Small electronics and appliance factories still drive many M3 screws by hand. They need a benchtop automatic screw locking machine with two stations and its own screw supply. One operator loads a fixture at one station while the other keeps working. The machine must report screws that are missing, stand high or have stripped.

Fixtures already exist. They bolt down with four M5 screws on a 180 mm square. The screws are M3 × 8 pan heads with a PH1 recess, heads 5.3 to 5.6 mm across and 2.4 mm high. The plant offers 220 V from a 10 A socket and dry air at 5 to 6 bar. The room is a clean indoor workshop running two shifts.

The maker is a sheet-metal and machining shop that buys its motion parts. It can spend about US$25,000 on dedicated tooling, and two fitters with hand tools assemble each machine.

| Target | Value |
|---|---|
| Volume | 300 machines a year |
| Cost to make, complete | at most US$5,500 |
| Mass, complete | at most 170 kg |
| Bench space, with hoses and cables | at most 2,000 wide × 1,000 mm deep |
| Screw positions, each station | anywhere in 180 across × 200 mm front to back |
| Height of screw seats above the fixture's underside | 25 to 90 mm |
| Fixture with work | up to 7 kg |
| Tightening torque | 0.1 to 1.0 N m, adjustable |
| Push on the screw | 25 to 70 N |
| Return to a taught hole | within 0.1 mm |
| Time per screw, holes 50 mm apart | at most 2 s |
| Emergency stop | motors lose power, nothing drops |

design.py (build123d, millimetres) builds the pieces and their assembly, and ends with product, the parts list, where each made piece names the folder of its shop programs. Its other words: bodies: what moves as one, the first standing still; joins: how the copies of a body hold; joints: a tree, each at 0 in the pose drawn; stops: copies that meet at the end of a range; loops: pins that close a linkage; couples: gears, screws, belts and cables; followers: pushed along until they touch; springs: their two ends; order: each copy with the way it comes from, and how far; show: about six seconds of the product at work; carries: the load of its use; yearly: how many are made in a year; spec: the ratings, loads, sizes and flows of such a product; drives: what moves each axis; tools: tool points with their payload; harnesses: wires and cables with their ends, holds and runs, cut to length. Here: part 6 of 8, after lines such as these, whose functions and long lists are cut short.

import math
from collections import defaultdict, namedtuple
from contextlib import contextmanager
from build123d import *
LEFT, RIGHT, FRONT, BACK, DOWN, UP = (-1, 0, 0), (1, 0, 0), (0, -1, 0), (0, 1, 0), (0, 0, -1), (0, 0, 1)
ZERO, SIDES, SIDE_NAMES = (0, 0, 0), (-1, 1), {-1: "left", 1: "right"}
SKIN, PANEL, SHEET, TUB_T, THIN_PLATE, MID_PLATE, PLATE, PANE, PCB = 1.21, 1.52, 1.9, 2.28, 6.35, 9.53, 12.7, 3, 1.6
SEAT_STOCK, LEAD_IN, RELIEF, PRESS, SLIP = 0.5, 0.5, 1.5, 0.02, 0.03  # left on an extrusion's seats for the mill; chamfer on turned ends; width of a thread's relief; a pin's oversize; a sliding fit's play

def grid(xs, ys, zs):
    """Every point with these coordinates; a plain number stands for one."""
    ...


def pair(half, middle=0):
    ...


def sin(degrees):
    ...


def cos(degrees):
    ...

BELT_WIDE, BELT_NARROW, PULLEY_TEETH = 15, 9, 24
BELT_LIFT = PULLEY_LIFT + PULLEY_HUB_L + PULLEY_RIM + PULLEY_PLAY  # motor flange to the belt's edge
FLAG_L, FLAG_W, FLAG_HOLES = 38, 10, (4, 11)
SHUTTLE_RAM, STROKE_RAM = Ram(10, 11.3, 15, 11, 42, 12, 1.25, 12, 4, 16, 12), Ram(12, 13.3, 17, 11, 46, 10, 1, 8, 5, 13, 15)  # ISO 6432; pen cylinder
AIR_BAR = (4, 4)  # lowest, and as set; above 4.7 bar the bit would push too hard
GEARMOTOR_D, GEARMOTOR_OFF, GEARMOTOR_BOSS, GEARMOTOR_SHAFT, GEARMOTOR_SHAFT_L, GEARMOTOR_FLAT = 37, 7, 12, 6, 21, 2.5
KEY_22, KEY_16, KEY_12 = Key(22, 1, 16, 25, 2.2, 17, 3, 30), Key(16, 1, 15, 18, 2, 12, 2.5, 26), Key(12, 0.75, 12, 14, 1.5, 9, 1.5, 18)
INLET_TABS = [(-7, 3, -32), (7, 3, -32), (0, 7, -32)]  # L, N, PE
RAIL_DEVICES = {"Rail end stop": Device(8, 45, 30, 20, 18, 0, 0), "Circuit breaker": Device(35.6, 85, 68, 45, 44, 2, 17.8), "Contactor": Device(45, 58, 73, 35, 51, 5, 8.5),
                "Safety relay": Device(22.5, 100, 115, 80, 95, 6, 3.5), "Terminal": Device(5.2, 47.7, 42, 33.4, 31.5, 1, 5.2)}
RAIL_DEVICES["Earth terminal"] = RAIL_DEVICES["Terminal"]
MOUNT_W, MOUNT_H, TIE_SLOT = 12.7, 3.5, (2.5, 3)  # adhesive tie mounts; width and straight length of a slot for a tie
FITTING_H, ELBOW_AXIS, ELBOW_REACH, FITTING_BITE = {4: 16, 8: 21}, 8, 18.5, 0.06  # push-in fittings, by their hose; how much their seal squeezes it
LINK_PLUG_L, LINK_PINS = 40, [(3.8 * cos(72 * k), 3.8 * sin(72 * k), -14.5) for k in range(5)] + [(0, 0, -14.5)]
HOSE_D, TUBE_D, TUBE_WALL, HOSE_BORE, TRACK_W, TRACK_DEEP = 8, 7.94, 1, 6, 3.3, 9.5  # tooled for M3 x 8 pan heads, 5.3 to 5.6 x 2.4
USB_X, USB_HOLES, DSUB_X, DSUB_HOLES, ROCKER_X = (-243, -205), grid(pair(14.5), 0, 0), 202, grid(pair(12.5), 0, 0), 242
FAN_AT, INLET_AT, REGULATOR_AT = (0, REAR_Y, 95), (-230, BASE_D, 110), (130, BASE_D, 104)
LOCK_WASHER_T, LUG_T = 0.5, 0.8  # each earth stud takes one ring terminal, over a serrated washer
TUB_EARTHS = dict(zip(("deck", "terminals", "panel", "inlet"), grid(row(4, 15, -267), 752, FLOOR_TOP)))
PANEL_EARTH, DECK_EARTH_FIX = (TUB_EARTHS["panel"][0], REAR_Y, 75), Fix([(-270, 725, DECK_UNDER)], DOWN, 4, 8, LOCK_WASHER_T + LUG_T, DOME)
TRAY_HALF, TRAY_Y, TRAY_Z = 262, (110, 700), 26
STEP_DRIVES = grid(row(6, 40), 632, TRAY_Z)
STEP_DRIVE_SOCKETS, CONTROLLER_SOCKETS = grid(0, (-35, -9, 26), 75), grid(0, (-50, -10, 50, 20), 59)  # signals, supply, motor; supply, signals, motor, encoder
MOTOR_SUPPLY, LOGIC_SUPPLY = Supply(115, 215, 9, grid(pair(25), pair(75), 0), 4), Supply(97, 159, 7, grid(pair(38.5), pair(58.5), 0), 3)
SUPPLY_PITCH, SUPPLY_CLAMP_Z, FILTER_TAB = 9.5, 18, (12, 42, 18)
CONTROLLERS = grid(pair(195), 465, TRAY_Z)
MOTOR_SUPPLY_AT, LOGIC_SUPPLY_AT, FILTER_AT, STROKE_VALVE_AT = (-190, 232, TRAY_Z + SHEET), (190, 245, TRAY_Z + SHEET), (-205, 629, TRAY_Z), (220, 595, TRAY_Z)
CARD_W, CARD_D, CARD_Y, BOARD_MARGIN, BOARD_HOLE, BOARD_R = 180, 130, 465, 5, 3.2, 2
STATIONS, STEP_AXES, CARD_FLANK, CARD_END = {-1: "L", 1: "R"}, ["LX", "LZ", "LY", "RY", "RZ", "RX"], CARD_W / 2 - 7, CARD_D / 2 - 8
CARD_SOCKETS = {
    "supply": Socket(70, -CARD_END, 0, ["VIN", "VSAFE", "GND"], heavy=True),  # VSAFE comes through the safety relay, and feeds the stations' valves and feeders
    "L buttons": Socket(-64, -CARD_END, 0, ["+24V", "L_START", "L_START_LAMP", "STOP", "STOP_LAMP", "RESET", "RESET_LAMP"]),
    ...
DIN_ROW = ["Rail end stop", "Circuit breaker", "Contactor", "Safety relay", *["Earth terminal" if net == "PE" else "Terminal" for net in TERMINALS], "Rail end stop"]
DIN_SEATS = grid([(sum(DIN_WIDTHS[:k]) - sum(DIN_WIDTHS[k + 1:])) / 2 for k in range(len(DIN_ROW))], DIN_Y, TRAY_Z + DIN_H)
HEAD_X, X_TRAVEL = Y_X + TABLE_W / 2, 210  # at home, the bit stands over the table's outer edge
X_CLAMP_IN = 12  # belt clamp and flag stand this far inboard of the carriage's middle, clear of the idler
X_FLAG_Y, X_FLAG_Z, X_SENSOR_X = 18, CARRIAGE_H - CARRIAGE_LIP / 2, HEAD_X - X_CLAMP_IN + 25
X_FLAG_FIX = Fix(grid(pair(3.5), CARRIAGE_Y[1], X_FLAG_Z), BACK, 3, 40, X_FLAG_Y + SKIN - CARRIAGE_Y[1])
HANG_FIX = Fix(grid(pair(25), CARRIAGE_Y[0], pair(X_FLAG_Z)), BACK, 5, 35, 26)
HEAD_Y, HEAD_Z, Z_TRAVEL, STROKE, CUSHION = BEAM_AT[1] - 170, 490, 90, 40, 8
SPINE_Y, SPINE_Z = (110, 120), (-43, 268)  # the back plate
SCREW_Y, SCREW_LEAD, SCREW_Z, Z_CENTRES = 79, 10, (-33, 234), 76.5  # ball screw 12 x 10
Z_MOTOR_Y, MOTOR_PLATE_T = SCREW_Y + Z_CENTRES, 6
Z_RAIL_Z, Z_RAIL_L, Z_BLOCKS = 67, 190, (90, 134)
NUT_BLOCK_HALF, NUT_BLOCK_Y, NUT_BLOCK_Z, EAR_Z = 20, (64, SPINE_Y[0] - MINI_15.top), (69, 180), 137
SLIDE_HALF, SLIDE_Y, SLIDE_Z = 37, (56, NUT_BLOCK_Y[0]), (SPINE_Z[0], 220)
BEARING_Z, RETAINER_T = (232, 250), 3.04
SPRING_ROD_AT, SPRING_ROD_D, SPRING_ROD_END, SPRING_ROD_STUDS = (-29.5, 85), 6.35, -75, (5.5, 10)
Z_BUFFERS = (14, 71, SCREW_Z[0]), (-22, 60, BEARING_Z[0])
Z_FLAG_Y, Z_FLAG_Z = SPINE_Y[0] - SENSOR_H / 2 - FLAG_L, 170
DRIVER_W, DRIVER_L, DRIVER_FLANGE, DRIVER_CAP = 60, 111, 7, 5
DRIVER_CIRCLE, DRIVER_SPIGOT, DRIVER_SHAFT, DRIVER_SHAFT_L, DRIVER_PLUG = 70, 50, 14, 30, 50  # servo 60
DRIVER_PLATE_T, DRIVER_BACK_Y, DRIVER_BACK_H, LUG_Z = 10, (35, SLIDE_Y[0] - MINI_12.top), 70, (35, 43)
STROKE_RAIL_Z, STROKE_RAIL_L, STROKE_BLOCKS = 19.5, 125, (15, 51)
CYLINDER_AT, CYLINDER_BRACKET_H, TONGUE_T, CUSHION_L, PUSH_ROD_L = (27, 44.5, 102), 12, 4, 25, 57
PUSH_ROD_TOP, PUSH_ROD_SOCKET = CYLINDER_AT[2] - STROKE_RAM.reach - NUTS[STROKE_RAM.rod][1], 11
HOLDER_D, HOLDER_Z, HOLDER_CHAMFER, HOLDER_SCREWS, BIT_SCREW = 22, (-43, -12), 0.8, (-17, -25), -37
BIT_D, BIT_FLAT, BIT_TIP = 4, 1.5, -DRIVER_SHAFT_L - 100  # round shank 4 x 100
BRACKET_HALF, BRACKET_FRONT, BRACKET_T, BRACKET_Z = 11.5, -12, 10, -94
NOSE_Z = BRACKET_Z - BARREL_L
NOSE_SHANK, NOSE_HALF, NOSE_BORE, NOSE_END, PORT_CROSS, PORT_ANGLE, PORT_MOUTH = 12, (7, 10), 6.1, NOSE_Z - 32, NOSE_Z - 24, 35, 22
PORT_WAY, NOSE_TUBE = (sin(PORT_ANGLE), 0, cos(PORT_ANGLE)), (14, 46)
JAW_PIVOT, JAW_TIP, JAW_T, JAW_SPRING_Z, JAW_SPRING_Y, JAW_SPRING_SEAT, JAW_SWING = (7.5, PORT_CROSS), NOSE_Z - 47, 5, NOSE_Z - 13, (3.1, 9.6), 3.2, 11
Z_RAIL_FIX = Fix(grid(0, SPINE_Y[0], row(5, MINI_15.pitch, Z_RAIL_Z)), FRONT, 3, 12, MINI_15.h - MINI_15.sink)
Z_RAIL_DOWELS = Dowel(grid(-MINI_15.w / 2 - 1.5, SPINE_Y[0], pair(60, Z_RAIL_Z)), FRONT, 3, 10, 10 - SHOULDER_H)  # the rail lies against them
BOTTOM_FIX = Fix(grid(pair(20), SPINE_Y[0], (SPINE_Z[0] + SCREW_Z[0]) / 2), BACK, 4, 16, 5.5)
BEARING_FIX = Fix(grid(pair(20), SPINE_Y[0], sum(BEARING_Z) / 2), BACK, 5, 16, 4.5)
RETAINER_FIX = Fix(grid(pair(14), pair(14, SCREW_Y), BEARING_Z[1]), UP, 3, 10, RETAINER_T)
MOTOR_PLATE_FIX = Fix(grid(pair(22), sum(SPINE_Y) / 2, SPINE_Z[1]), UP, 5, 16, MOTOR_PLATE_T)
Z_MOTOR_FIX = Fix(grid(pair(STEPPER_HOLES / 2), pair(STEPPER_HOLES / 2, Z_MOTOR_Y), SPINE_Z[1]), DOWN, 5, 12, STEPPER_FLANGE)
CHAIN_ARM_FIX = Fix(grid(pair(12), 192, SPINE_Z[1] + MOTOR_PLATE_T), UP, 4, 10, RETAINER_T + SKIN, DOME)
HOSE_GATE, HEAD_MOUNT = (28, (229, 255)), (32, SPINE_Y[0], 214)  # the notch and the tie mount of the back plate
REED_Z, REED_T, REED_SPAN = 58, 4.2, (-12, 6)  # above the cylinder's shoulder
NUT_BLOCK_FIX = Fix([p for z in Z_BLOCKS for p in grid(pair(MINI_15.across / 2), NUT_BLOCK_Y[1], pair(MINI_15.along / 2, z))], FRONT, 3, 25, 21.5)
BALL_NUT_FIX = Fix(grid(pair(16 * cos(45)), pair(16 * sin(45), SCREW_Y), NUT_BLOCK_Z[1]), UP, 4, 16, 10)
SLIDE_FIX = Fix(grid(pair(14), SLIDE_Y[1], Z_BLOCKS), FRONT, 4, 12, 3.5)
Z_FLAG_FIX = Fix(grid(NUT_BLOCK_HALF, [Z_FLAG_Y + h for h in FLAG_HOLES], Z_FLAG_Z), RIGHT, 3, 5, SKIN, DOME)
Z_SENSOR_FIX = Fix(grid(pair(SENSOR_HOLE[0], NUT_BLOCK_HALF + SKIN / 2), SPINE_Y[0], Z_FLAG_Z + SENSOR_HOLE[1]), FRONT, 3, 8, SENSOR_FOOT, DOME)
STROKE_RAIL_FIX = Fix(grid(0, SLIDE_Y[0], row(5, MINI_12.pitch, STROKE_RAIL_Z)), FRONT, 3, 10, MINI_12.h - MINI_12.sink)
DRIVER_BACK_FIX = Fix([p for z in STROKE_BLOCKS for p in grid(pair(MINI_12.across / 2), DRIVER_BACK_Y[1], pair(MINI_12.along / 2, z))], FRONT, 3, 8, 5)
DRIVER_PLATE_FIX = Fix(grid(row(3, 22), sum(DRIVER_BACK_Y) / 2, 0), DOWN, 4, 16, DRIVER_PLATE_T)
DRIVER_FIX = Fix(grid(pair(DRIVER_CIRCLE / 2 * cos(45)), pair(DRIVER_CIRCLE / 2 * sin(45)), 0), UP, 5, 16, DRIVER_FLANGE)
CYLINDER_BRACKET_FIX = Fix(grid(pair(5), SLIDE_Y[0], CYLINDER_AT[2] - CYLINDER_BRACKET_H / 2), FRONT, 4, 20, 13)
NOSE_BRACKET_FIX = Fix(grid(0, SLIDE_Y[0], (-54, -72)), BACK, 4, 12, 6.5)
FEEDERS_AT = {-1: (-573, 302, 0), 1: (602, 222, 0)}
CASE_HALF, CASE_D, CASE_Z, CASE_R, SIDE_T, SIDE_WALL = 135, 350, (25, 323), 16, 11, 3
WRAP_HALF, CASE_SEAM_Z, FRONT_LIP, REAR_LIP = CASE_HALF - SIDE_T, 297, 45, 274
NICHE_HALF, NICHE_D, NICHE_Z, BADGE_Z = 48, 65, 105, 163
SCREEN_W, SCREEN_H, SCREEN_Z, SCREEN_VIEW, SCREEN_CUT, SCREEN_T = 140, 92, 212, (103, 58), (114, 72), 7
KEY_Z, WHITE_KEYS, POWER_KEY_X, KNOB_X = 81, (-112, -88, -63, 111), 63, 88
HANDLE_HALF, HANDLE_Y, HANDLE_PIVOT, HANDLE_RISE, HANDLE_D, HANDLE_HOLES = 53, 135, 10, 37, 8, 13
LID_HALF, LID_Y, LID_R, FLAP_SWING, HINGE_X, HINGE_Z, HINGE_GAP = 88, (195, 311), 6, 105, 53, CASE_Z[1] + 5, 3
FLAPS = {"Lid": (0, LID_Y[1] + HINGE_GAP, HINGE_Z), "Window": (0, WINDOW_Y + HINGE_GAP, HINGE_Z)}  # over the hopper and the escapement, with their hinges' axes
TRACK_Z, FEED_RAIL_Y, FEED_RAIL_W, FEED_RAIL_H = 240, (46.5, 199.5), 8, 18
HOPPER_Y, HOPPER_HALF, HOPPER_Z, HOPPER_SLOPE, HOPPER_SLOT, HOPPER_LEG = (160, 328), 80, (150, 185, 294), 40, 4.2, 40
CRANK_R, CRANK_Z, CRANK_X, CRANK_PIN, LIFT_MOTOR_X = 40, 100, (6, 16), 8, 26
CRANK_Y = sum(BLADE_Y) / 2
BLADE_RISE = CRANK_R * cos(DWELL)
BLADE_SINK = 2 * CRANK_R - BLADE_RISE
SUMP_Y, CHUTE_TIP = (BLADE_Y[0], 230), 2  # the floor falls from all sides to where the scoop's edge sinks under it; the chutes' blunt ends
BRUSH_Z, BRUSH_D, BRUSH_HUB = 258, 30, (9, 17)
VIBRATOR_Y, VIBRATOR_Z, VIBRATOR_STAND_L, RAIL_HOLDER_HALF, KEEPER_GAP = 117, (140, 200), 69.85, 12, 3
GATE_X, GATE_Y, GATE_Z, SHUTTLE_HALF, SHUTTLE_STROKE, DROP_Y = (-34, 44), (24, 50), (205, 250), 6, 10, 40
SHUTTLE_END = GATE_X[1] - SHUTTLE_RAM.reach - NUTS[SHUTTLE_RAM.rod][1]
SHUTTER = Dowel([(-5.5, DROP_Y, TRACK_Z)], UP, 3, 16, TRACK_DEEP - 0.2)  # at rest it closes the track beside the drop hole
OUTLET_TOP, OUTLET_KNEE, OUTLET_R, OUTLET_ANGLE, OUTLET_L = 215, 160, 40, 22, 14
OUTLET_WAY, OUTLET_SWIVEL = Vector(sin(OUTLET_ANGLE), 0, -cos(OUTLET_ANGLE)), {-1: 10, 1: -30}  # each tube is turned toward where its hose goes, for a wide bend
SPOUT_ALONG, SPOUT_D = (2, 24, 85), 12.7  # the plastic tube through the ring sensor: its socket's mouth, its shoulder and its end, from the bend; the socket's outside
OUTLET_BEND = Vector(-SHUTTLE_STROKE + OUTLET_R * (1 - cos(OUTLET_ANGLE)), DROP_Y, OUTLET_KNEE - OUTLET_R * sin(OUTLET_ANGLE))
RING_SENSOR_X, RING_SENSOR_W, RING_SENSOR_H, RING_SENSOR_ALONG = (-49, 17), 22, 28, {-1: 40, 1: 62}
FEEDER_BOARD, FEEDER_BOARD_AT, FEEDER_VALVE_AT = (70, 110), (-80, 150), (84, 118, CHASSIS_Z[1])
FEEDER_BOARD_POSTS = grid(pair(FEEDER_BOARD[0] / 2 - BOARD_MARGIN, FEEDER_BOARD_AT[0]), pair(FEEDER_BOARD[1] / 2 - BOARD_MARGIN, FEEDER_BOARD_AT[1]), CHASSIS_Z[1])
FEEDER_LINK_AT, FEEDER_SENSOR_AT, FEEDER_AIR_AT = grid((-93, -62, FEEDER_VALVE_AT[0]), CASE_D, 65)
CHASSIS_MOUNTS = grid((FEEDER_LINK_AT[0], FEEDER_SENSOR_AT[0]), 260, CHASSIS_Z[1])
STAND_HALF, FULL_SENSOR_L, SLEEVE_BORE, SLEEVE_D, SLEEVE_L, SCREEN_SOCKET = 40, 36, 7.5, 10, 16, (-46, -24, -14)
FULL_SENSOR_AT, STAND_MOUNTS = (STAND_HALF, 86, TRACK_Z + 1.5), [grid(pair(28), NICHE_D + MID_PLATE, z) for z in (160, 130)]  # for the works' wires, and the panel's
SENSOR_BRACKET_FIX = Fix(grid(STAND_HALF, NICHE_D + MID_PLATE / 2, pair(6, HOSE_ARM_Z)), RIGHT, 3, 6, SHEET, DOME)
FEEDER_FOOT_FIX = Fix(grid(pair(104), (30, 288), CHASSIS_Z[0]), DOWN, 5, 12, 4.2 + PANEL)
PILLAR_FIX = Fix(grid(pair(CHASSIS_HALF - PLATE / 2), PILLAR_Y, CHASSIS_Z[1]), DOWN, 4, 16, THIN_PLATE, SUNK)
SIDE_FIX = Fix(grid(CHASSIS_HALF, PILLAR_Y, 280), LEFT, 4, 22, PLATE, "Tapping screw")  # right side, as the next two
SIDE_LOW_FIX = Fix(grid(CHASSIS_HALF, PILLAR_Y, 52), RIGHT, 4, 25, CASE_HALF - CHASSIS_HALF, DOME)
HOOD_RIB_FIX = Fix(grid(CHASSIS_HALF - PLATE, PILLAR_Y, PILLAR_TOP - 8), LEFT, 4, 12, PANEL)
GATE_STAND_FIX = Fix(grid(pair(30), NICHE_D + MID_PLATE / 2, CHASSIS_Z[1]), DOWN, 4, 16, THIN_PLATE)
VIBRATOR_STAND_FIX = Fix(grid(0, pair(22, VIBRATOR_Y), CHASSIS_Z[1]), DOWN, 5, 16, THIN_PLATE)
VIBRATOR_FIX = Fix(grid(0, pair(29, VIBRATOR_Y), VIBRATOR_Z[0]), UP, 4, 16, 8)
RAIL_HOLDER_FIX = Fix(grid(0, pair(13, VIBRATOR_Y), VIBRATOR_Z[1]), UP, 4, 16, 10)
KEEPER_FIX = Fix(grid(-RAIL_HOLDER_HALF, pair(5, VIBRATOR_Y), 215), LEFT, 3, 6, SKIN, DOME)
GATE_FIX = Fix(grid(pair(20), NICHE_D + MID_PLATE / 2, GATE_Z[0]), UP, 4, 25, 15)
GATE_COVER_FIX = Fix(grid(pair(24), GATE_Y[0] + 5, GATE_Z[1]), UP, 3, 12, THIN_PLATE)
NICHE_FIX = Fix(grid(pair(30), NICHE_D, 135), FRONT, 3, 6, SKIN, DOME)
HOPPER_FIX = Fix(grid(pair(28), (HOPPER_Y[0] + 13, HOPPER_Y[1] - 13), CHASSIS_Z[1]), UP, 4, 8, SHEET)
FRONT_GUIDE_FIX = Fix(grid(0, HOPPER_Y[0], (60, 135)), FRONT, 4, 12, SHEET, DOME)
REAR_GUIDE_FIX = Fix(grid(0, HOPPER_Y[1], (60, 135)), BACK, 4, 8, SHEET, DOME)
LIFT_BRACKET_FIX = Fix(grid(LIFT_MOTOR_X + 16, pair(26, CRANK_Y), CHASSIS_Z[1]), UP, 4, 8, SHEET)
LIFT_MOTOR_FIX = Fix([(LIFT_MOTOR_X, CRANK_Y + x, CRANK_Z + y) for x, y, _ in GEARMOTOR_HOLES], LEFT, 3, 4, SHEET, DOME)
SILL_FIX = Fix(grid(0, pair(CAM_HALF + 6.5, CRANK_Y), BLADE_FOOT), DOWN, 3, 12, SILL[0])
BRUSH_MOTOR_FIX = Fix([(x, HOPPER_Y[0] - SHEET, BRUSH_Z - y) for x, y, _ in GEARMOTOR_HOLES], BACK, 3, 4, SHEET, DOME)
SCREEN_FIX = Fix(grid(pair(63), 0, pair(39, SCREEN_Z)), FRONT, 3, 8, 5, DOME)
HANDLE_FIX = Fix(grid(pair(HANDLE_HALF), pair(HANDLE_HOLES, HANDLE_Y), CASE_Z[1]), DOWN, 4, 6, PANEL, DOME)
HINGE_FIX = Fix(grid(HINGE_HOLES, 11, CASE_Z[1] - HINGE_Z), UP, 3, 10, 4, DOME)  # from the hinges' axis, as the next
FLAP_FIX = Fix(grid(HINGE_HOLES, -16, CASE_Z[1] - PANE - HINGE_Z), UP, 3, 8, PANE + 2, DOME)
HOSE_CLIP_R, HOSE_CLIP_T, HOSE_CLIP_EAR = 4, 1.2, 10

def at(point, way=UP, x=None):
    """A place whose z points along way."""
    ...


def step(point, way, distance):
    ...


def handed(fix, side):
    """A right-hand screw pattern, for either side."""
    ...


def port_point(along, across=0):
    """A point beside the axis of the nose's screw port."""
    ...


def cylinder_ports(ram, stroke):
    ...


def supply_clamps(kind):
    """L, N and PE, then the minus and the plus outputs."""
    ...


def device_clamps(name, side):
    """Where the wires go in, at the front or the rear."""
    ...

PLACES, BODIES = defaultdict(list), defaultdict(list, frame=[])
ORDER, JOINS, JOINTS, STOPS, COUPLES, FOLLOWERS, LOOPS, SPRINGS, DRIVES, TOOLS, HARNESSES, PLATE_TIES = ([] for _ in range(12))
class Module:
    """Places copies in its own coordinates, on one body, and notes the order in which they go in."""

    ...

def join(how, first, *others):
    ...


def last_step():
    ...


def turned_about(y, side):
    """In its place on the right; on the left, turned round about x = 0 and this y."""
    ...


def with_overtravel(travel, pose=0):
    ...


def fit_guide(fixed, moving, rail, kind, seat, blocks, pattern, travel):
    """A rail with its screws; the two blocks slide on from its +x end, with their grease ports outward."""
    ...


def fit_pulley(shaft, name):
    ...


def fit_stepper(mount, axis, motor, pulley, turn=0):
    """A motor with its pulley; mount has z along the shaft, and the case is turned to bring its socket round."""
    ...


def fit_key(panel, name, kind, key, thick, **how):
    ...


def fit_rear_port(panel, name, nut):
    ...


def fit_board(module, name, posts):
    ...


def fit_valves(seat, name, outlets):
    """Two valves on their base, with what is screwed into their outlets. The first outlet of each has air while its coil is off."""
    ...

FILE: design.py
def build_z_axis(head, slide, side):
    screw = head.joint(f"{slide.body} screw", "hinge", (0, SCREW_Y, 0), UP).sub(Pos(0, SCREW_Y, 0) * Rot(0, 0, 180 / PULLEY_TEETH))
    seats = head.sub(Pos(0, SCREW_Y, 0))
    plate = head.fit("Back plate")
    head.dowels(Z_RAIL_DOWELS, plate)
    head.tie_mounts(plate, [HEAD_MOUNT], FRONT, UP)
    fit_guide(head, slide, "Z rail", "Z rail block", at((0, SPINE_Y[0], Z_RAIL_Z), FRONT, UP), [z - Z_RAIL_Z for z in Z_BLOCKS], Z_RAIL_FIX, 230)
    head.fit("Home sensor", FRONT, 20, at((NUT_BLOCK_HALF + SKIN / 2, SPINE_Y[0], Z_FLAG_Z), FRONT, RIGHT))
    head.screws(Z_SENSOR_FIX)
    nut_block = slide.fit("Nut block", FRONT, 20)
    slide.fit("Flag", FRONT, 50, at((NUT_BLOCK_HALF, Z_FLAG_Y, Z_FLAG_Z), RIGHT, BACK))
    slide.screws(NUT_BLOCK_FIX, Z_FLAG_FIX)
    unit = head.put([screw.copy("Ball screw"), slide.copy("Ball nut", Pos(0, SCREW_Y, NUT_BLOCK_Z[1]))], UP, 240)
    COUPLES.append({"follows": screw.body, "drive": slide.body, "ratio": 360 / SCREW_LEAD, "between": unit, "unit": True})
    slide.screws(BALL_NUT_FIX)
    with head.group(f"{slide.body} bottom plate", DOWN, 40):
        head.fit("Bottom plate")
        lower = head.buffer(Z_BUFFERS[0], UP)
        place = Pos(0, 0, SCREW_Z[0] - 7)
        _, ring = head.put([seats.copy("Floating bearing outer ring", place), screw.copy("Floating bearing inner ring", place)], UP, 20)
        join("press", unit[0], ring)
    with head.group(f"{slide.body} bearing block", UP, 80):
        head.fit("Bearing block")
        upper = head.buffer(Z_BUFFERS[1], DOWN)
    head.screws(BOTTOM_FIX, BEARING_FIX)
    for place in (Pos(0, 0, SCREW_Z[1]), Pos(0, 0, SCREW_Z[1] + 8)):
        head.put([seats.copy("Fixed bearing outer ring", place), screw.copy("Fixed bearing inner ring", place)], UP, 60)
    head.fit("Bearing retainer", UP, 50)
    head.screws(RETAINER_FIX)
    screw.fit("Bearing nut", UP, 50, Pos(0, 0, BEARING_Z[1]))
    driven = fit_pulley(screw.sub(Pos(0, 0, SPINE_Z[1])), "Z pulley")
    mount = head.sub(Pos(0, Z_MOTOR_Y, SPINE_Z[1]))
    with head.group(f"{slide.body} motor plate", UP, 90):
        head.fit("Motor plate")
        motor, pulley = fit_stepper(mount.sub(Rot(0, 0, 180)), slide.body, "Z motor", "Z pulley")
        head.fit("Chain arm", UP, 10, Location() if side > 0 else Pos(0, 0, 2 * CHAIN_ARM_FIX.points[0][2] + RETAINER_T) * Rot(0, 180, 0))
        head.fit("Belt guard", UP, 10)
        head.screws(Z_MOTOR_FIX, CHAIN_ARM_FIX)
    head.screws(MOTOR_PLATE_FIX)
    belt = mount.fit("Z belt", place=at((0, 0, BELT_LIFT), UP, FRONT), in_place="wound")
    COUPLES.append({"follows": f"{slide.body} motor", "drive": screw.body, "between": [pulley, driven], "belt": belt})
    slide.driven_by(motor, 100, 300, 200)
    foot, top = (*SPRING_ROD_AT, SCREW_Z[0]), (*SPRING_ROD_AT, EAR_Z)
    SPRINGS.append({"copy": head.fit("Balance spring", LEFT, 20, Pos(foot)), "from": [head.body, head.point(foot)], "to": [slide.body, head.point(top)]})
    slide.fit("Spring rod", DOWN, 200, Pos(*SPRING_ROD_AT, SPRING_ROD_END))
    slide.fit("Dome nut", DOWN, 10, at((*SPRING_ROD_AT, SPRING_ROD_END), DOWN))
    slide.stops((slide.fit("Z slide", FRONT, 20), upper), (nut_block, lower))
    slide.screws(SLIDE_FIX)


def build_driver(slide, name):
    """Gives the bit."""
    x, y, z = CYLINDER_AT
    rod = slide.joint(f"{name} stroke", "slide", CYLINDER_AT, DOWN, (0, STROKE))
    driver = rod.joint(f"{name} cushion", "slide", (x, y, LUG_Z[1]), UP, (0, CUSHION))
    spindle = driver.joint(f"{name} bit", "hinge", ZERO, DOWN).sub(Rot(0, 0, -90))
    fit_guide(slide, driver, "Stroke rail", "Stroke rail block", at((0, SLIDE_Y[0], STROKE_RAIL_Z), FRONT, UP), [v - STROKE_RAIL_Z for v in STROKE_BLOCKS], STROKE_RAIL_FIX, 90)
    back = driver.fit("Driver back", FRONT, 20)
    driver.screws(DRIVER_BACK_FIX)
    SPRINGS.append({"copy": driver.fit("Cushion spring", RIGHT, 20, Pos(x, y, LUG_Z[1])), "from": [driver.body, slide.point((x, y, LUG_Z[1]))], "to": [rod.body, slide.point((x, y, LUG_Z[1] + CUSHION_L))]})
    with slide.group(f"{name} stroke cylinder", UP, 45):
        slide.fit("Cylinder bracket")
        barrel = slide.sub(at(CYLINDER_AT, DOWN, LEFT))
        cylinder = fit_cylinder(barrel, rod, "Stroke cylinder", STROKE_RAM)
        barrel.fit("Panel nut M10", UP, 30, Pos(0, 0, TONGUE_T))
        join("snap", cylinder, slide.fit("Reed switch", RIGHT, 15, Pos(x, y, z + REED_Z)))
        rod.fit("Nut M5", DOWN, 20, Pos(x, y, PUSH_ROD_TOP))
        push_rod = rod.fit("Push rod", DOWN, 15, Pos(x, y, PUSH_ROD_TOP))
    slide.screws(CYLINDER_BRACKET_FIX)
    barrel.fit_all("Air elbow", BACK, 3.55, [at(port, BACK, UP) for port in cylinder_ports(STROKE_RAM, STROKE)], then=(30, 0, 0))
    driver.stops((back, rod.fit("Stop nut", place=at((x, y, LUG_Z[0]), DOWN), path=[[0, 0, -10], [20, 0, 0]])), (back, push_rod))
    with driver.group(f"{name} driver", FRONT, 40):
        driver.fit("Driver plate")
        unit = driver.put([driver.copy("Driver motor"), spindle.copy("Driver rotor"), driver.copy("Driver flange"), driver.copy("Driver cap")], UP, 40)
        spindle.driven_by(unit[:2], 1.27, 3.8, 18000)
        driver.screws(DRIVER_FIX, lift=DRIVER_L)
        spindle.fit("Bit holder", DOWN, 25)
        spindle.set_screws(grid(0, DRIVER_SHAFT / 2 - 3, HOLDER_SCREWS), BACK, 6)
        bit = spindle.fit("Bit", DOWN, 20)
        spindle.set_screws([(0, BIT_FLAT, BIT_SCREW)], BACK, 8)
    driver.screws(DRIVER_PLATE_FIX)
    TOOLS.append({"on": bit, "at": slide.point((0, 0, BIT_TIP)), "payload_kg": 0.001})
    return bit


def thrusts(ram):
    """Newtons, at the lowest pressure and at the set one."""
    return [int(bar / 10 * math.pi * ram.bore ** 2 / 4) for bar in AIR_BAR]


def fit_cylinder(barrel, moving, name, ram):
    unit = barrel.put([barrel.copy(name), Module(barrel.origin, moving.body).copy(f"{name} rod")], DOWN, 35)
    moving.stops(unit)
    moving.driven_by(unit, *thrusts(ram), 200)
    return unit[0]


def build_nose(slide, name, bit):
    with slide.group(f"{name} nose", DOWN, 70):
        nose = slide.fit("Nose")
        for side, which in zip(SIDES, ("front", "rear")):
            half = slide.sub(turned_about(0, side))
            jaw = half.joint(f"{name} {which} jaw", "hinge", (0, *JAW_PIVOT), RIGHT, (0, JAW_SWING))
            seats = grid(0, JAW_SPRING_Y, JAW_SPRING_Z)
            SPRINGS.append({"copy": half.fit("Jaw spring", BACK, 10, at(seats[0], BACK)), "from": [half.body, half.point(seats[0])], "to": [jaw.body, half.point(seats[1])]})
            FOLLOWERS.append({"joint": jaw.body, "between": [jaw.fit("Jaw", BACK, 15), bit], "toward": -1})
            join("press", nose, slide.fit("Jaw pin", LEFT, 16, at((-NOSE_HALF[0], side * JAW_PIVOT[0], JAW_PIVOT[1]), RIGHT)))
        for piece, shoulder, length in (("Nose barrel", NOSE_Z, 4), ("Nose bracket", BRACKET_Z, 5)):
            slide.fit(piece, UP, 15)
            slide.set_screws([(-NOSE_SHANK / 2, 0, shoulder + BRACKET_T / 2)], LEFT, length)
        join("glue", nose, tube := slide.fit("Nose tube", PORT_WAY, 15, at(port_point(0), PORT_WAY)))
        join("press", tube, slide.fit("Hose sleeve", PORT_WAY, 15, at(port_point(NOSE_TUBE[1] - SLEEVE_L / 2), PORT_WAY)))
    slide.screws(NOSE_BRACKET_FIX)


def build_head(carriage, side):
    name = SIDE_NAMES[side]
    head = Module(Pos(side * HEAD_X, HEAD_Y, HEAD_Z), carriage.body)
    slide = head.joint(f"{name} z", "slide", (0, SPINE_Y[0], Z_RAIL_Z), DOWN, with_overtravel(Z_TRAVEL))
    with head.group(f"{name} head", FRONT, 200):
        build_z_axis(head, slide, side)
        build_nose(slide, name, build_driver(slide, name))
    carriage.screws(HANG_FIX)
    inboard = carriage.sub(Pos(-side * X_CLAMP_IN, 0, 0))
    inboard.fit("Flag arm", BACK, 300)
    inboard.fit("Flag", UP, 8, at((-side * sum(FLAG_HOLES) / 2, X_FLAG_Y, X_FLAG_Z), BACK, (side, 0, 0)), then=(0, 300, 0))
    inboard.screws(X_FLAG_FIX)
    return head


def fit_gear_motor(mount, name, kind, pattern_module, pattern, torque, rpm):
    """Gives the module of its shaft."""
    shaft = mount.joint(name, "hinge", ZERO, UP).sub(turned_about(0, mount.way(BACK)[2]))  # its flat looks up
    shaft.driven_by(mount.put([mount.copy(kind), shaft.copy(f"{kind} shaft")], DOWN, 30), torque, 2 * torque, 6 * rpm)
    pattern_module.screws(pattern)
    return shaft


def build_hopper(feeder, name):
    blade = feeder.joint(f"{name} scoop", "slide", (0, CRANK_Y, CRANK_Z), UP, (-BLADE_SINK - 0.5, BLADE_RISE + 0.5))
    with feeder.group(f"{name} hopper", BACK, 240):
        front = feeder.fit("Hopper front")
        halves = [feeder.fit("Hopper half", BACK, 20, Pos(0, sum(HOPPER_Y) / 2, 0) * turned_about(0, side)) for side in SIDES]
        for end in (front, feeder.fit("Hopper back", BACK, 30)):
            join("weld", end, *halves)
        for side, half in zip(SIDES, halves):
            for end, piece, y in zip(SIDES, ("Front chute", "Rear chute"), SUMP_Y):
                face = Vector(0, -end * sin(HOPPER_SLOPE), cos(HOPPER_SLOPE))
                join("weld", half, feeder.fit(piece, UP, 120, at(step((side * HOPPER_SLOT, y, HOPPER_Z[1]), face, SKIN / 2), face * side * end, (side, 0, 0))))
        feeder.fit("Rear guide", path=[[0, -40, 0], [0, 0, -260]])
        feeder.fit("Front guide", path=[[0, 40, 0], [0, 0, -200]])
        feeder.screws(FRONT_GUIDE_FIX, REAR_GUIDE_FIX)
        with blade.group(blade.body, UP, 220):
            scoop = blade.fit("Scoop plate")
            blade.fit("Scoop sill", DOWN, 10)
            blade.screws(SILL_FIX)
        shaft = fit_gear_motor(feeder.sub(at((0, HOPPER_Y[0] - SHEET, BRUSH_Z), BACK, RIGHT)), f"{name} brush", "Brush motor", feeder, BRUSH_MOTOR_FIX, 0.35, 100)
        shaft.fit("Brush", UP, 13)
        shaft.set_screws([(0, GEARMOTOR_FLAT, sum(BRUSH_HUB) / 2)], BACK, 5)
    for point in HOPPER_FIX.points:
        feeder.screws(HOPPER_FIX._replace(points=[point]), lift=50, then=(5 * point[0], 0, 0))
    with feeder.group(f"{name} lift drive", RIGHT, 130):
        feeder.fit("Lift bracket")
        shaft = fit_gear_motor(feeder.sub(at((LIFT_MOTOR_X, CRANK_Y, CRANK_Z), LEFT, FRONT)), f"{name} crank", "Lift motor", feeder, LIFT_MOTOR_FIX, 0.7, 35)
        crank = shaft.sub(Pos(0, 0, LIFT_MOTOR_X - CRANK_X[1]))
        join("press", crank.fit("Crank", UP, 15), pin := crank.fit("Crank pin", UP, 15, Pos(CRANK_R, 0, 0)))
        crank.set_screws([(0, GEARMOTOR_FLAT, (CRANK_X[1] - CRANK_X[0]) / 2)], BACK, 6)
    feeder.screws(LIFT_BRACKET_FIX)
    FOLLOWERS.append({"joint": blade.body, "between": [scoop, pin], "toward": -1})


def build_escapement(feeder, name, side):
    level = (TRACK_Z + GATE_Z[1]) / 2
    shuttle = feeder.joint(f"{name} shuttle", "slide", (0, DROP_Y, level), LEFT, (0, SHUTTLE_STROKE))
    with feeder.group(f"{name} escapement", FRONT, 80):
        feeder.fit("Escapement")
        with shuttle.group(shuttle.body, UP, 30):
            shuttle.dowels(SHUTTER, shuttle.fit("Shuttle"))
        shuttle.fit("Nut M4", UP, 20, at((SHUTTLE_END, DROP_Y, level), RIGHT))
        barrel = feeder.sub(at((GATE_X[1], DROP_Y, level), LEFT, FRONT))
        fit_cylinder(barrel, shuttle, "Shuttle cylinder", SHUTTLE_RAM)
        barrel.fittings("Air fitting", cylinder_ports(SHUTTLE_RAM, SHUTTLE_STROKE), BACK)
        feeder.fit("Blow cover", UP, 10)
        feeder.screws(GATE_COVER_FIX)
        feeder.fit("Air fitting", UP, 8, Pos(-SHUTTLE_STROKE, DROP_Y, GATE_Z[1] + THIN_PLATE))
        swivel = Pos(-SHUTTLE_STROKE, DROP_Y, 0) * Rot(0, 0, OUTLET_SWIVEL[side]) * Pos(SHUTTLE_STROKE, -DROP_Y, 0)
        tube, outlet = feeder.fit("Outlet tube", DOWN, 15, swivel), feeder.sub(swivel)
        feeder.set_screws([(-SHUTTLE_STROKE, DROP_Y - TUBE_D / 2, GATE_Z[0] + 5)], FRONT, 8, 15)
        sensor = outlet.sub(Pos(OUTLET_BEND + OUTLET_WAY * RING_SENSOR_ALONG[side]) * Rot(0, -OUTLET_ANGLE, -OUTLET_SWIVEL[side]))
        join("glue", tube, spout := outlet.fit("Sensor tube", tuple(OUTLET_WAY), 15, at(OUTLET_BEND, OUTLET_WAY)))
        sensor.fit("Ring sensor", DOWN, 70)
        sensor.fit("Nylon set screw", RIGHT, 15, at((TUBE_D / 2 + 8, 0, 0), RIGHT))
        join("press", spout, outlet.fit("Hose sleeve", tuple(OUTLET_WAY), 15, at(OUTLET_BEND + OUTLET_WAY * (SPOUT_ALONG[2] - SLEEVE_L / 2), OUTLET_WAY)))
    feeder.screws(GATE_FIX)


def fit_flap(hinges, name, piece, seat):
    """A pane on two stop hinges, which shuts onto this seat; the module's origin lies on their axis."""
    flap = hinges.joint(name, "hinge", ZERO, LEFT, (0, FLAP_SWING), holds_by="hand")
    with flap.group(name, UP, 60):
        pane = flap.fit(piece, place=Pos(-Vector(FLAPS[piece])))
        for x in pair(HINGE_X):
            unit = hinges.put([flap.copy("Hinge leaf", Pos(x, 0, 0)), hinges.copy("Hinge base", Pos(x, 0, 0))], UP, 10)
        flap.screws(FLAP_FIX)
        flap.fit_all("Nut M3", DOWN, 6, [at(p, DOWN) for p in FLAP_FIX.points])
    flap.stops((pane, seat), unit)
    hinges.screws(HINGE_FIX)
    hinges.fit_all("Nut M3", DOWN, 6, [at(step(p, DOWN, PANEL), DOWN) for p in HINGE_FIX.points])


def build_feeder_hood(feeder, name):
    front = feeder.sub(at((0, 0, KEY_Z), FRONT, RIGHT))
    with feeder.group(f"{name} feeder hood", FRONT, 380):
        hood = feeder.fit("Feeder hood")
        ribs = feeder.fit_all("Hood rib", DOWN, 40, [turned_about(CASE_D / 2, side) for side in SIDES])
        seats = {"Window": hood, "Lid": feeder.fit("Lid seat", DOWN, 40)}
        for sheet in seats.values():
            join("weld", sheet, *ribs)
        join("glue", hood, feeder.fit("Outlet plate", FRONT, 10))
        screen = feeder.sub(at((0, 0, SCREEN_Z), FRONT, RIGHT))
        screen.put([screen.copy("Feeder screen"), screen.copy("Feeder screen glass")], UP, 20)
        feeder.screws(SCREEN_FIX)
        for number, x in enumerate(WHITE_KEYS, 1):
            fit_key(front.sub(Pos(x, 0, 0)), f"{name} feeder key {number}", "Feeder key", KEY_12, PANEL)
        fit_key(front.sub(Pos(POWER_KEY_X, 0, 0)), f"{name} feeder power", "Power key", KEY_16, PANEL)
        seat = front.sub(Pos(KNOB_X, 0, 0))
        knob = seat.joint(f"{name} vibration knob", "hinge", ZERO, DOWN, (-150, 150))
        knob.holds_by(seat.put([seat.copy("Potentiometer"), knob.copy("Potentiometer shaft")], DOWN, 20))
        seat.fit("Panel nut M7", UP, 20)
        join("press", BODIES[knob.body][0], knob.fit("Knob", UP, 15))
        handle = feeder.sub(Pos(0, HANDLE_Y, CASE_Z[1] + HANDLE_PIVOT)).joint(f"{name} handle", "hinge", ZERO, RIGHT, (0, 90))
        unit = feeder.put([handle.copy("Handle"), *[feeder.copy("Handle foot", Pos(x, HANDLE_Y, CASE_Z[1])) for x in pair(HANDLE_HALF)]], UP, 10)
        handle.stops(unit[:2])
        handle.holds_by(unit[:2])
        feeder.screws(HANDLE_FIX)
        for piece, axis in FLAPS.items():
            fit_flap(feeder.sub(Pos(axis)), f"{name} {piece.lower()}", piece, seats[piece])


def build_feeder(side):
    name, feeder = SIDE_NAMES[side], Module(Pos(FEEDERS_AT[side]))
    with feeder.group(f"{name} feeder", UP, 50):
        feeder.tie_mounts(feeder.fit("Feeder chassis"), CHASSIS_MOUNTS, UP, BACK)
        fit_valves(feeder.sub(Pos(FEEDER_VALVE_AT)), f"{name} feeder", ["Valve fitting", "Valve fitting", "Port plug", "Blow throttle"])
        for piece, pattern in (("Escapement stand", GATE_STAND_FIX), ("Vibrator stand", VIBRATOR_STAND_FIX), ("Vibrator", VIBRATOR_FIX), ("Rail holder", RAIL_HOLDER_FIX)):
            feeder.fit(piece, UP, 100)
            feeder.screws(pattern)
        feeder.tie_mounts(feeder.nearest("Escapement stand").name, sum(STAND_MOUNTS, []), BACK, RIGHT)
        feeder.fit("Niche", FRONT, 70)
        feeder.screws(NICHE_FIX)
        fit_board(feeder, "Feeder board", FEEDER_BOARD_POSTS)
        build_hopper(feeder, name)
        feeder.fit("Feed rail", FRONT, 200)
        feeder.set_screws([(FEED_RAIL_W / 2 - SLIP, VIBRATOR_Y, TRACK_Z - FEED_RAIL_H + 4)], RIGHT, 8)
        feeder.fit("Retaining plate", LEFT, 40)
        feeder.screws(KEEPER_FIX)
        build_escapement(feeder, name, side)
        for hand, half, shift in ((1, "Sensor", 0), (-1, "Emitter", -2 * STAND_HALF - SHEET)):
            out, inward, seat = (hand, 0, 0), (-hand, 0, 0), (hand * STAND_HALF, *FULL_SENSOR_AT[1:])
            with feeder.group(f"{name} rail {half.lower()}", out, 100):
                feeder.fit(f"{half} bracket", place=Pos(shift, 0, 0))
                feeder.fit(f"Rail {half.lower()}", out, FULL_SENSOR_L, at(seat, out))
                feeder.fit("Sensor nut", inward, FULL_SENSOR_L, at(seat, inward))
                feeder.fit("Sensor nut", out, FULL_SENSOR_L, at(step(seat, out, SHEET), out))
            feeder.screws(handed(SENSOR_BRACKET_FIX, hand))
        build_feeder_hood(feeder, name)
        wire_feeder_works(feeder, STATIONS[side], hood := last_step())
        wire_feeder_panel(feeder, STATIONS[side], hood)
        for hand in SIDES:
            half = feeder.sub(turned_about(CASE_D / 2, hand))
            with half.group(f"{name} feeder {SIDE_NAMES[hand]} side", RIGHT, 30):
                half.fit("Feeder side", place=at((WRAP_HALF, CASE_D / 2, sum(CASE_Z) / 2), RIGHT, BACK))
                half.fit_all("Pillar", LEFT, 20, [Pos(p) for p in PILLAR_FIX.points[2:]])
                half.fit_all(SIDE_FIX.head, LEFT, SIDE_FIX.length + 1, [at(step(p, LEFT, SIDE_FIX.grip), LEFT) for p in SIDE_FIX.points])
                half.screws(SIDE_LOW_FIX)
        feeder.screws(PILLAR_FIX)
        for hand in SIDES:  # through the open back; window and lid let the key in
            for point in HOOD_RIB_FIX.points:
                feeder.screws(handed(HOOD_RIB_FIX._replace(points=[point]), hand), lift=4, then=(0, CASE_D + 30 - point[1], -30))
        with feeder.group(f"{name} feeder back", BACK, 90):
            feeder.fit("Feeder back")
            for point in (FEEDER_LINK_AT, FEEDER_SENSOR_AT):
                fit_rear_port(feeder.sub(at(point, BACK)), "Link socket", "Panel nut M16")
            fit_rear_port(feeder.sub(at(FEEDER_AIR_AT, BACK)), "Air bulkhead", "Panel nut M14")
        wire_feeder_back(feeder, STATIONS[side], hood)
        feeder.fit_all("Feeder foot", DOWN, 10, [Pos(step(p, DOWN, PANEL)) for p in FEEDER_FOOT_FIX.points])
        feeder.screws(FEEDER_FOOT_FIX)
    return feeder


# ---------------------------------------------------------------- Wiring and air, but for the loops over the heads and round the feeders

MAINS_WIRE, DC_WIRE, THIN_WIRE, CORD_D = "1.5 mm2", "1 mm2", "0.25 mm2", 6.3
WIRE_COLOURS = {"L": "brown", "N": "blue", "PE": "green-yellow"}
CORE_COLOURS = ["white", "brown", "green", "yellow", "grey", "pink", "blue", "red", "black", "violet"]  # DIN 47100
# The cores of a motor's power cable and of its screened encoder cable, with their amps
STEPPER_CORES = dict.fromkeys(["A+", "A-", "B+", "B-"], 2.8), dict.fromkeys(["E5V", "E0V", "EA+", "EA-", "EB+", "EB-"], 0.1)
DRIVER_CORES = {**dict.fromkeys("UVW", 2.6), "PE": 0}, dict.fromkeys(["E5V", "E0V", "DATA+", "DATA-"], 0.1)
PHASE_COLOURS = {"U": "brown", "V": "black", "W": "grey", "PE": "green-yellow"}
SIGNAL_LANES, CORD_Z, TRUNK_Z, LEAD_Z = (116, 387), 34, 32.5, 30.5  # along the plate, before and behind the rail; heights of the cords, and of thick and thin bundles
MAINS_LANES, POLES = (146, 110, 368, -124, 555), {"L": 0, "N": 1}  # from the rocker switch to the filter, y and x in turn
RISER_FOOT_Y, RISER_SLOPE, TRAY_LANE_Z, TRAY_SWERVE_X, CHAIN_TURN_X, CABLE_R = 722, 32, (606, 588), (280, 100), 12, 38
STAND_LANE, SPADE_LAP = NICHE_D + MID_PLATE + MOUNT_H + 3, {2.8: 5.5, 6.3: 7.5}
TWIN_LEAD, TRIPLE_LEAD, LINK_LEAD = ("2x0.14 cable", 3), ("3x0.14 cable", 3.2), ("6x0.25 cable", 5)


class Harness:
    """Its ways are in the coordinates of a module, its ends in those of their pieces."""

    def __init__(self, name, module, after):
        self.module, self.places = module, {}
        self.entry = {"name": name, "after": after, "ends": {}, "holds": {}, "runs": [], "wires": [], "cables": []}
        HARNESSES.append(self.entry)

    def note(self, kind, key, point, way, entry):
        self.entry[kind][key], self.places[key] = entry, (Vector(point), Vector(way))
        return key

    def end(self, key, piece, by, pins, out, **ways):
        """pins: the mouth of a socket, or the places of single pins by their names."""
        single = {"pins": {str(pin): piece.point(p) for pin, p in pins.items()}} if isinstance(pins, dict) else {}
        marked = {"keyed": "labelled with its unit"} if by.startswith(("pluggable", "Micro-Fit")) else {}
        point = piece.point(sum(map(Vector, pins.values()), Vector()) / len(pins) if single else pins)
        return self.note("ends", key, point, piece.way(out), {"on": piece.name, "by": by, "at": point, "out": piece.way(out), **single, **marked, **{word: piece.way(way) for word, way in ways.items()}})

    def spades(self, key, piece, width, tips, out):
        """Flat receptacles, pushed over the tabs that end at these tips."""
        return self.end(key, piece, f"spade {width}", {pin: step(tip, out, -SPADE_LAP[width]) for pin, tip in tips.items()}, out)

    def socket(self, name, board="Motion card", sockets=CARD_SOCKETS):
        piece = self.module.nearest(board)
        return self.note("ends", name, piece.point((sockets[name].x, sockets[name].y, 9)), UP, {"board": piece.name, "ref": f"J{list(sockets).index(name) + 1}", "keyed": "marked with the socket's name"})

    def fitting(self, key, name, point, hose):
        return self.end(key, self.module.nearest(name, point), "fitting", (0, 0, FITTING_H[hose]), UP)

    def lug(self, key, point, out):
        washer = self.module.nearest("Lock washer", point)
        return self.end(key, Module(name=washer.name), "ring M4", washer.point((0, 0, LOCK_WASHER_T)), out, row=washer.way(UP))

    def link_socket(self, key, point, count=len(LINK_PINS)):
        return self.end(key, self.module.nearest("Link socket", point), "solder", numbered(LINK_PINS[:count]), DOWN)

    def link_plug(self, key, module, point):
        self.end(key, module.nearest("Link socket", point), "M17 6", (0, 0, LINK_PLUG_L), UP)
        self.entry["ends"][key].update(drawn=module.nearest("Link plug", point).name, keyed="labelled with its socket")
        return key

    def hold(self, point, along, **how):
        point, along = self.module.point(point), self.module.way(along)
        return self.note("holds", f"hold {len(self.entry['holds']) + 1}", point, along, {"at": point, "along": along, **how})

    def ties(self, xs, ys, z=TRUNK_Z, along=None):
        """A row of ties, each through a pair of slots in the electrics plate."""
        along = along or (RIGHT if isinstance(xs, (list, tuple)) else BACK)
        PLATE_TIES.extend((point, along) for point in grid(xs, ys, TRAY_Z) if (point, along) not in PLATE_TIES)
        return [self.hold(point, along, tie="Electrics plate-1") for point in grid(xs, ys, z)]

    def mount(self, point, d):
        """A tie round a bundle of this width, on the nearest tie mount."""
        seat = self.module.nearest("Tie mount", point)
        point = seat.point((0, 0, MOUNT_H + d / 2))
        return self.note("holds", seat.name.lower(), point, seat.way(RIGHT), {"tie": seat.name, "at": point, "along": seat.way(RIGHT)})

    def clip(self, module, point):
        seat = module.nearest("Hose clip", point)
        point = seat.point((HOSE_CLIP_EAR, 0, HOSE_CLIP_R + HOSE_CLIP_T))
        return self.note("holds", seat.name.lower(), point, seat.way(BACK), {"by": seat.name, "at": point, "along": seat.way(BACK)})

    def run(self, *stations, **how):
        """Wires that are bent to shape by hand."""
        self.lay(*stations, dressed=True, **how)

    def lay(self, *stations, **how):
        """Ends, holds and points in turn; a number is the free length to the next hold."""
        via = []
        for station, following in zip(stations, [*stations[1:], 0]):
            via += [self.module.point(station) if isinstance(station, tuple) else station] + [0] * (isinstance(station, str) and not isinstance(following, (int, float)))
        self.entry["runs"].append({"via": via, **how})

    def branch(self, hold, end, reach=22, late=0):
        """Leaves the trunk at a hold, turns off square to it or, for wider bends, so much later, and comes straight into its end."""
        (tie, along), (mouth, out) = self.places[hold], self.places[end]
        knee = mouth + out * reach
        foot = tie + along * (along.dot(knee - tie) + late)
        self.run(hold, *[[round(v, 1) for v in p] for p in [foot, *[(foot.X, foot.Y, knee.Z)] * (out.Z > 0.9), knee]], end)

    def before(self, end, y):
        """The corner at this y from which a line runs straight into an end."""
        return self.places[end][0].X, y, self.places[end][0].Z

    def wire(self, net, start, finish, size, amps=0.1):
        self.entry["wires"].append([net, "%s.%s" % start, "%s.%s" % finish, size, amps])

    def cord(self, stage, amps, start, finish, pins="LN", to_pins=None):
        """H05VV-F: line, neutral and, if there is a third pin, earth."""
        cores = [[net if net == "PE" else f"{net} {stage}", str(a), str(b), colour, amps * (net != "PE")] for (net, colour), a, b in zip(WIRE_COLOURS.items(), pins, to_pins or pins)]
        self.entry["cables"].append({"kind": f"{len(cores)}x1 cable", "d": CORD_D, "from": start, "to": finish, "cores": cores})

    def cable(self, kind, d, start, finish, cores=(), to_pins=None, first=1, amps=0.1, pins=None):
        """cores: nets from the first pin on, unless pins are named; or nets with their amps."""
        cores = cores.items() if isinstance(cores, dict) else zip(cores, amps if isinstance(amps, list) else [amps] * len(cores))
        rows = [[net, str(pins[k] if pins else k + first), str(to_pins[k] if to_pins else k + first), PHASE_COLOURS.get(net, CORE_COLOURS[k]), load] for k, (net, load) in enumerate(cores)]
        self.entry["cables"].append({"kind": kind, "d": d, "from": start, "to": finish, **({"cores": rows} if rows else {})})

    def stepper_cables(self, drive, motor, kind="cable"):
        power, encoder = STEPPER_CORES
        self.cable(f"4x0.34 {kind}", 5.2, drive, motor, power)
        self.cable(f"6x0.14 screened {kind}", 5, drive, motor, encoder, first=len(power) + 1)

    def hose(self, d, start, finish):
        self.cable(f"PU hose {d}x{0.625 * d:g}", d, start, finish)


def numbered(points, first=1):
    return dict(enumerate(points, first))


def rail_end(harness, name, side, poles):
    """Some clamps of a rail device, at its front or its rear."""
    clamps = device_clamps(name, side)
    return harness.end(f"{name.lower()} {'rear' if side > 0 else 'front'}", harness.module.nearest(name), "ferrule", {pin: clamps[k] for pin, k in poles.items()}, (0, side, 0))

def strip_end(harness, side, pins):
    """Some clamps of the terminals, which are counted from the left, at their front or their rear."""
    middle, (clamp,) = sum(pins) // len(pins), device_clamps("Terminal", side)
    terminal = harness.module.nearest("Terminal", DIN_SEATS[DIN_ROW.index("Terminal") + middle - 1])
    return harness.end(f"terminals {'rear' if side > 0 else 'front'}", terminal, "ferrule", {pin: step(clamp, RIGHT, (pin - middle) * RAIL_DEVICES["Terminal"].width) for pin in pins}, (0, side, 0))


def supply_end(harness, name, kind):
    return harness.end(name.lower(), harness.module.nearest(name), "ferrule", dict(zip("LNE", supply_clamps(kind))), BACK)


def wire_mains(base, after):
    """Filter, rocker switch and breaker; behind the contactor, the motor supply and both driver controllers. The cords keep their sheaths, as they lie beside the 24 V lines."""
    loom, (front, flank, rear, lane, far), (x, y, z) = Harness("Mains", base, after), MAINS_LANES, FILTER_TAB
    filtered = loom.spades("filter", base.nearest("Mains filter"), 6.3, {"L": (-x, -y, z), "N": (x, -y, z)}, FRONT)
    rocker = [loom.spades(key, base.nearest("Mains switch"), 6.3, dict(zip("LN", grid(u, pair(5.5), -26))), DOWN) for key, u in (("switch in", 0), ("switch out", 10))]
    breaker, strip = rail_end(loom, "Circuit breaker", -1, POLES), [strip_end(loom, -1, range(5, 11)), strip_end(loom, 1, (6, 8, 10, 11))]
    left, right = [loom.end(f"{name} controller", base.nearest("Driver controller", seat), "pluggable 5.08 3", CONTROLLER_SOCKETS[0], UP, row=RIGHT, exit=FRONT) for name, seat in zip(SIDE_NAMES.values(), CONTROLLERS)]
    motor, earth = supply_end(loom, "Motor supply", MOTOR_SUPPLY), loom.lug("earth", TUB_EARTHS["terminals"], FRONT)
    near, behind, back = loom.ties((200, 155), front), loom.ties((15, -78), rear, CORD_Z), loom.ties(lane, (415, 510), LEAD_Z)
    side = [loom.hold(point, BACK) for point in grid(flank, (265, 320), CORD_Z)]
    fork, corner, across = loom.hold((ROCKER_X + 5, 95, CORD_Z), BACK), loom.ties((-165,), far, LEAD_Z)[0], loom.ties((60, -10), front, TRUNK_Z)
    loom.lay(fork, 76, near[0], 45, near[1], 84, *loom.ties(flank, (200,)), 66, side[0], 55, side[1])
    loom.lay(side[1], 129, (flank - 25, rear, CORD_Z), behind[0], 93, behind[1], 75, back[0], 95, back[1], 73, corner, 58, filtered)
    loom.run(corner, (-250, far, LEAD_Z), *loom.ties(-250, (600, 660), LEAD_Z), (TUB_EARTHS["terminals"][0], 700, LEAD_Z), earth)
    for end in rocker:
        loom.lay(fork, 58, end)
    loom.lay(near[1], 95, across[0], 72, (25, front, 38), across[1], 130, breaker)
    loom.lay(side[0], 110, (85, 225, 42), strip[0])
    loom.lay(behind[0], 83, strip[1])
    loom.lay(behind[1], 110, (-135, rear + 4, 46), motor)
    loom.lay(behind[1], 165, (-160, rear - 4, 75), left)
    loom.lay(side[1], 155, (150, rear - 4, 75), right)
    loom.cord("filtered", 5.5, filtered, rocker[0])
    loom.cord("switched", 5.5, rocker[1], breaker)
    loom.cord("drives", 1.7, motor, strip[1], "LNE", (6, 8, 10))
    loom.cord("drives", 2, left, strip[0], (1, 2, 3), (5, 7, 9))
    loom.cord("drives", 2, right, strip[0], (1, 2, 3), (6, 8, 10))
    loom.wire("PE", (earth, 1), (strip[1], 11), f"{MAINS_WIRE} green-yellow", 0)


def wire_terminals(base, after):
    """The short cords between the terminals and the breaker, both sides of the contactor and the logic supply."""
    for name, device, side, stage, amps, pins, length, reach in (("Breaker link", "Circuit breaker", 1, "fused", 5.5, (1, 3), 220, 376), ("Contactor feed", "Contactor", -1, "fused", 4.7, (1, 3), 200, 195),
                                                                 ("Contactor link", "Contactor", 1, "drives", 4.7, (5, 7), 185, 362), ("Logic supply cord", "Logic supply", 1, "fused", 0.8, (2, 4, 9), 290, 382)):
        link = Harness(name, base, after)
        ends = rail_end(link, device, side, POLES) if device in RAIL_DEVICES else supply_end(link, device, LOGIC_SUPPLY), strip_end(link, side, pins)
        link.lay(ends[0], length, *[link.before(end, reach) for end in ends], ends[1])
        link.cord(stage, amps, *ends, "LNE"[:len(pins)], pins)


def wire_inlet(base, after):
    """Line and neutral pass over the bridge's cables to the filter. The inlet's earth goes first to the tub; the rear panel and the deck are bonded to studs of their own."""
    loom, (x, y, z), socket = Harness("Inlet", base, after), FILTER_TAB, base.nearest("Mains inlet")
    inlet = loom.spades("inlet", socket, 6.3, dict(zip("LN", INLET_TABS)), DOWN)
    line = loom.spades("filter", base.nearest("Mains filter"), 6.3, {"L": (-x, y, z), "N": (x, y, z)}, BACK)
    loom.run(inlet, (INLET_AT[0], 715, INLET_AT[2] + 3), *grid(FILTER_AT[0], TRAY_Y[1] - 6, (INLET_AT[2] + 3, TRAY_Z + z)), line)
    for pole in POLES:
        loom.wire(f"{pole} inlet", (inlet, pole), (line, pole), f"{MAINS_WIRE} {WIRE_COLOURS[pole]}", 5.5)
    for name, length, over in (("inlet", 130, (-238, 724, 95)), ("panel", 105, (-260, 760, 42)), ("deck", 165, (-274, 752, 130))):
        lead = Harness(f"{name.title()} earth", base, after)
        stud = lead.lug("tub", TUB_EARTHS[name], FRONT)
        if name == "inlet":
            lead.spades(name, socket, 6.3, numbered(INLET_TABS[2:]), DOWN)
        else:
            lead.lug(name, *{"panel": (PANEL_EARTH, DOWN), "deck": (DECK_EARTH_FIX.points[0], BACK)}[name])
        lead.lay(name, length, over, step(TUB_EARTHS[name], (0, -28, 22), 1), stud)
        lead.wire("PE", (name, 1), (stud, 1), f"{MAINS_WIRE} green-yellow", 0)


def wire_supplies(base, after):
    loom = Harness("48 V", base, after)
    supply = loom.end("supply", base.nearest("Motor supply"), "ferrule", numbered(supply_clamps(MOTOR_SUPPLY)[3:]), BACK)
    lane, low, high = -109, TRUNK_Z + 3, 138
    forks = [loom.hold((x - 23, y - 9, high), RIGHT) for x, y, _ in STEP_DRIVES[1:-1]]
    root = loom.hold((lane, 590, high), BACK)
    loom.run(supply, (-204, 386, 50), (lane, 386, 50), *loom.ties(lane, (440, 500), low), (lane, 548, low), (lane, 548, high), root, (lane, 623, high), *forks)
    for k, (axis, seat, fork, length) in enumerate(zip(STEP_AXES, STEP_DRIVES, [root, *forks, forks[-1]], [50, *[38] * len(forks), 78])):
        drive = loom.end(f"{axis} drive", base.nearest("Step drive", seat), "pluggable 5.08 2", STEP_DRIVE_SOCKETS[1], UP, row=BACK)
        loom.lay(fork, length, drive)
        loom.cable("2x0.75 cable", 5.2, drive, supply, ("0V48", "+48V"), (k // 2 + 1, k // 2 + 4), amps=1.2)
    loom, clamps = Harness("24 V", base, after), supply_clamps(LOGIC_SUPPLY)
    supply, card = loom.end("logic supply", base.nearest("Logic supply"), "ferrule", numbered(clamps[4:]), BACK), loom.socket("supply")
    relay, fork = rail_end(loom, "Safety relay", 1, {"23": 4, "24": 5}), loom.hold((70, 382, 86), RIGHT)
    loom.run(supply, (171, 348, 46), (110, 372, 80), fork)
    loom.run(fork, (70, CARD_Y - CARD_END, 86), card)
    loom.branch(fork, relay)
    loom.wire("GND", (supply, 1), (card, 3), f"{DC_WIRE} black", 4)
    loom.wire("VIN", (supply, 2), (card, 1), f"{DC_WIRE} red", 1)
    loom.wire("VIN", (supply, 3), (relay, "23"), f"{DC_WIRE} red", 3)
    loom.wire("VSAFE", (relay, "24"), (card, 2), f"{DC_WIRE} violet", 3)
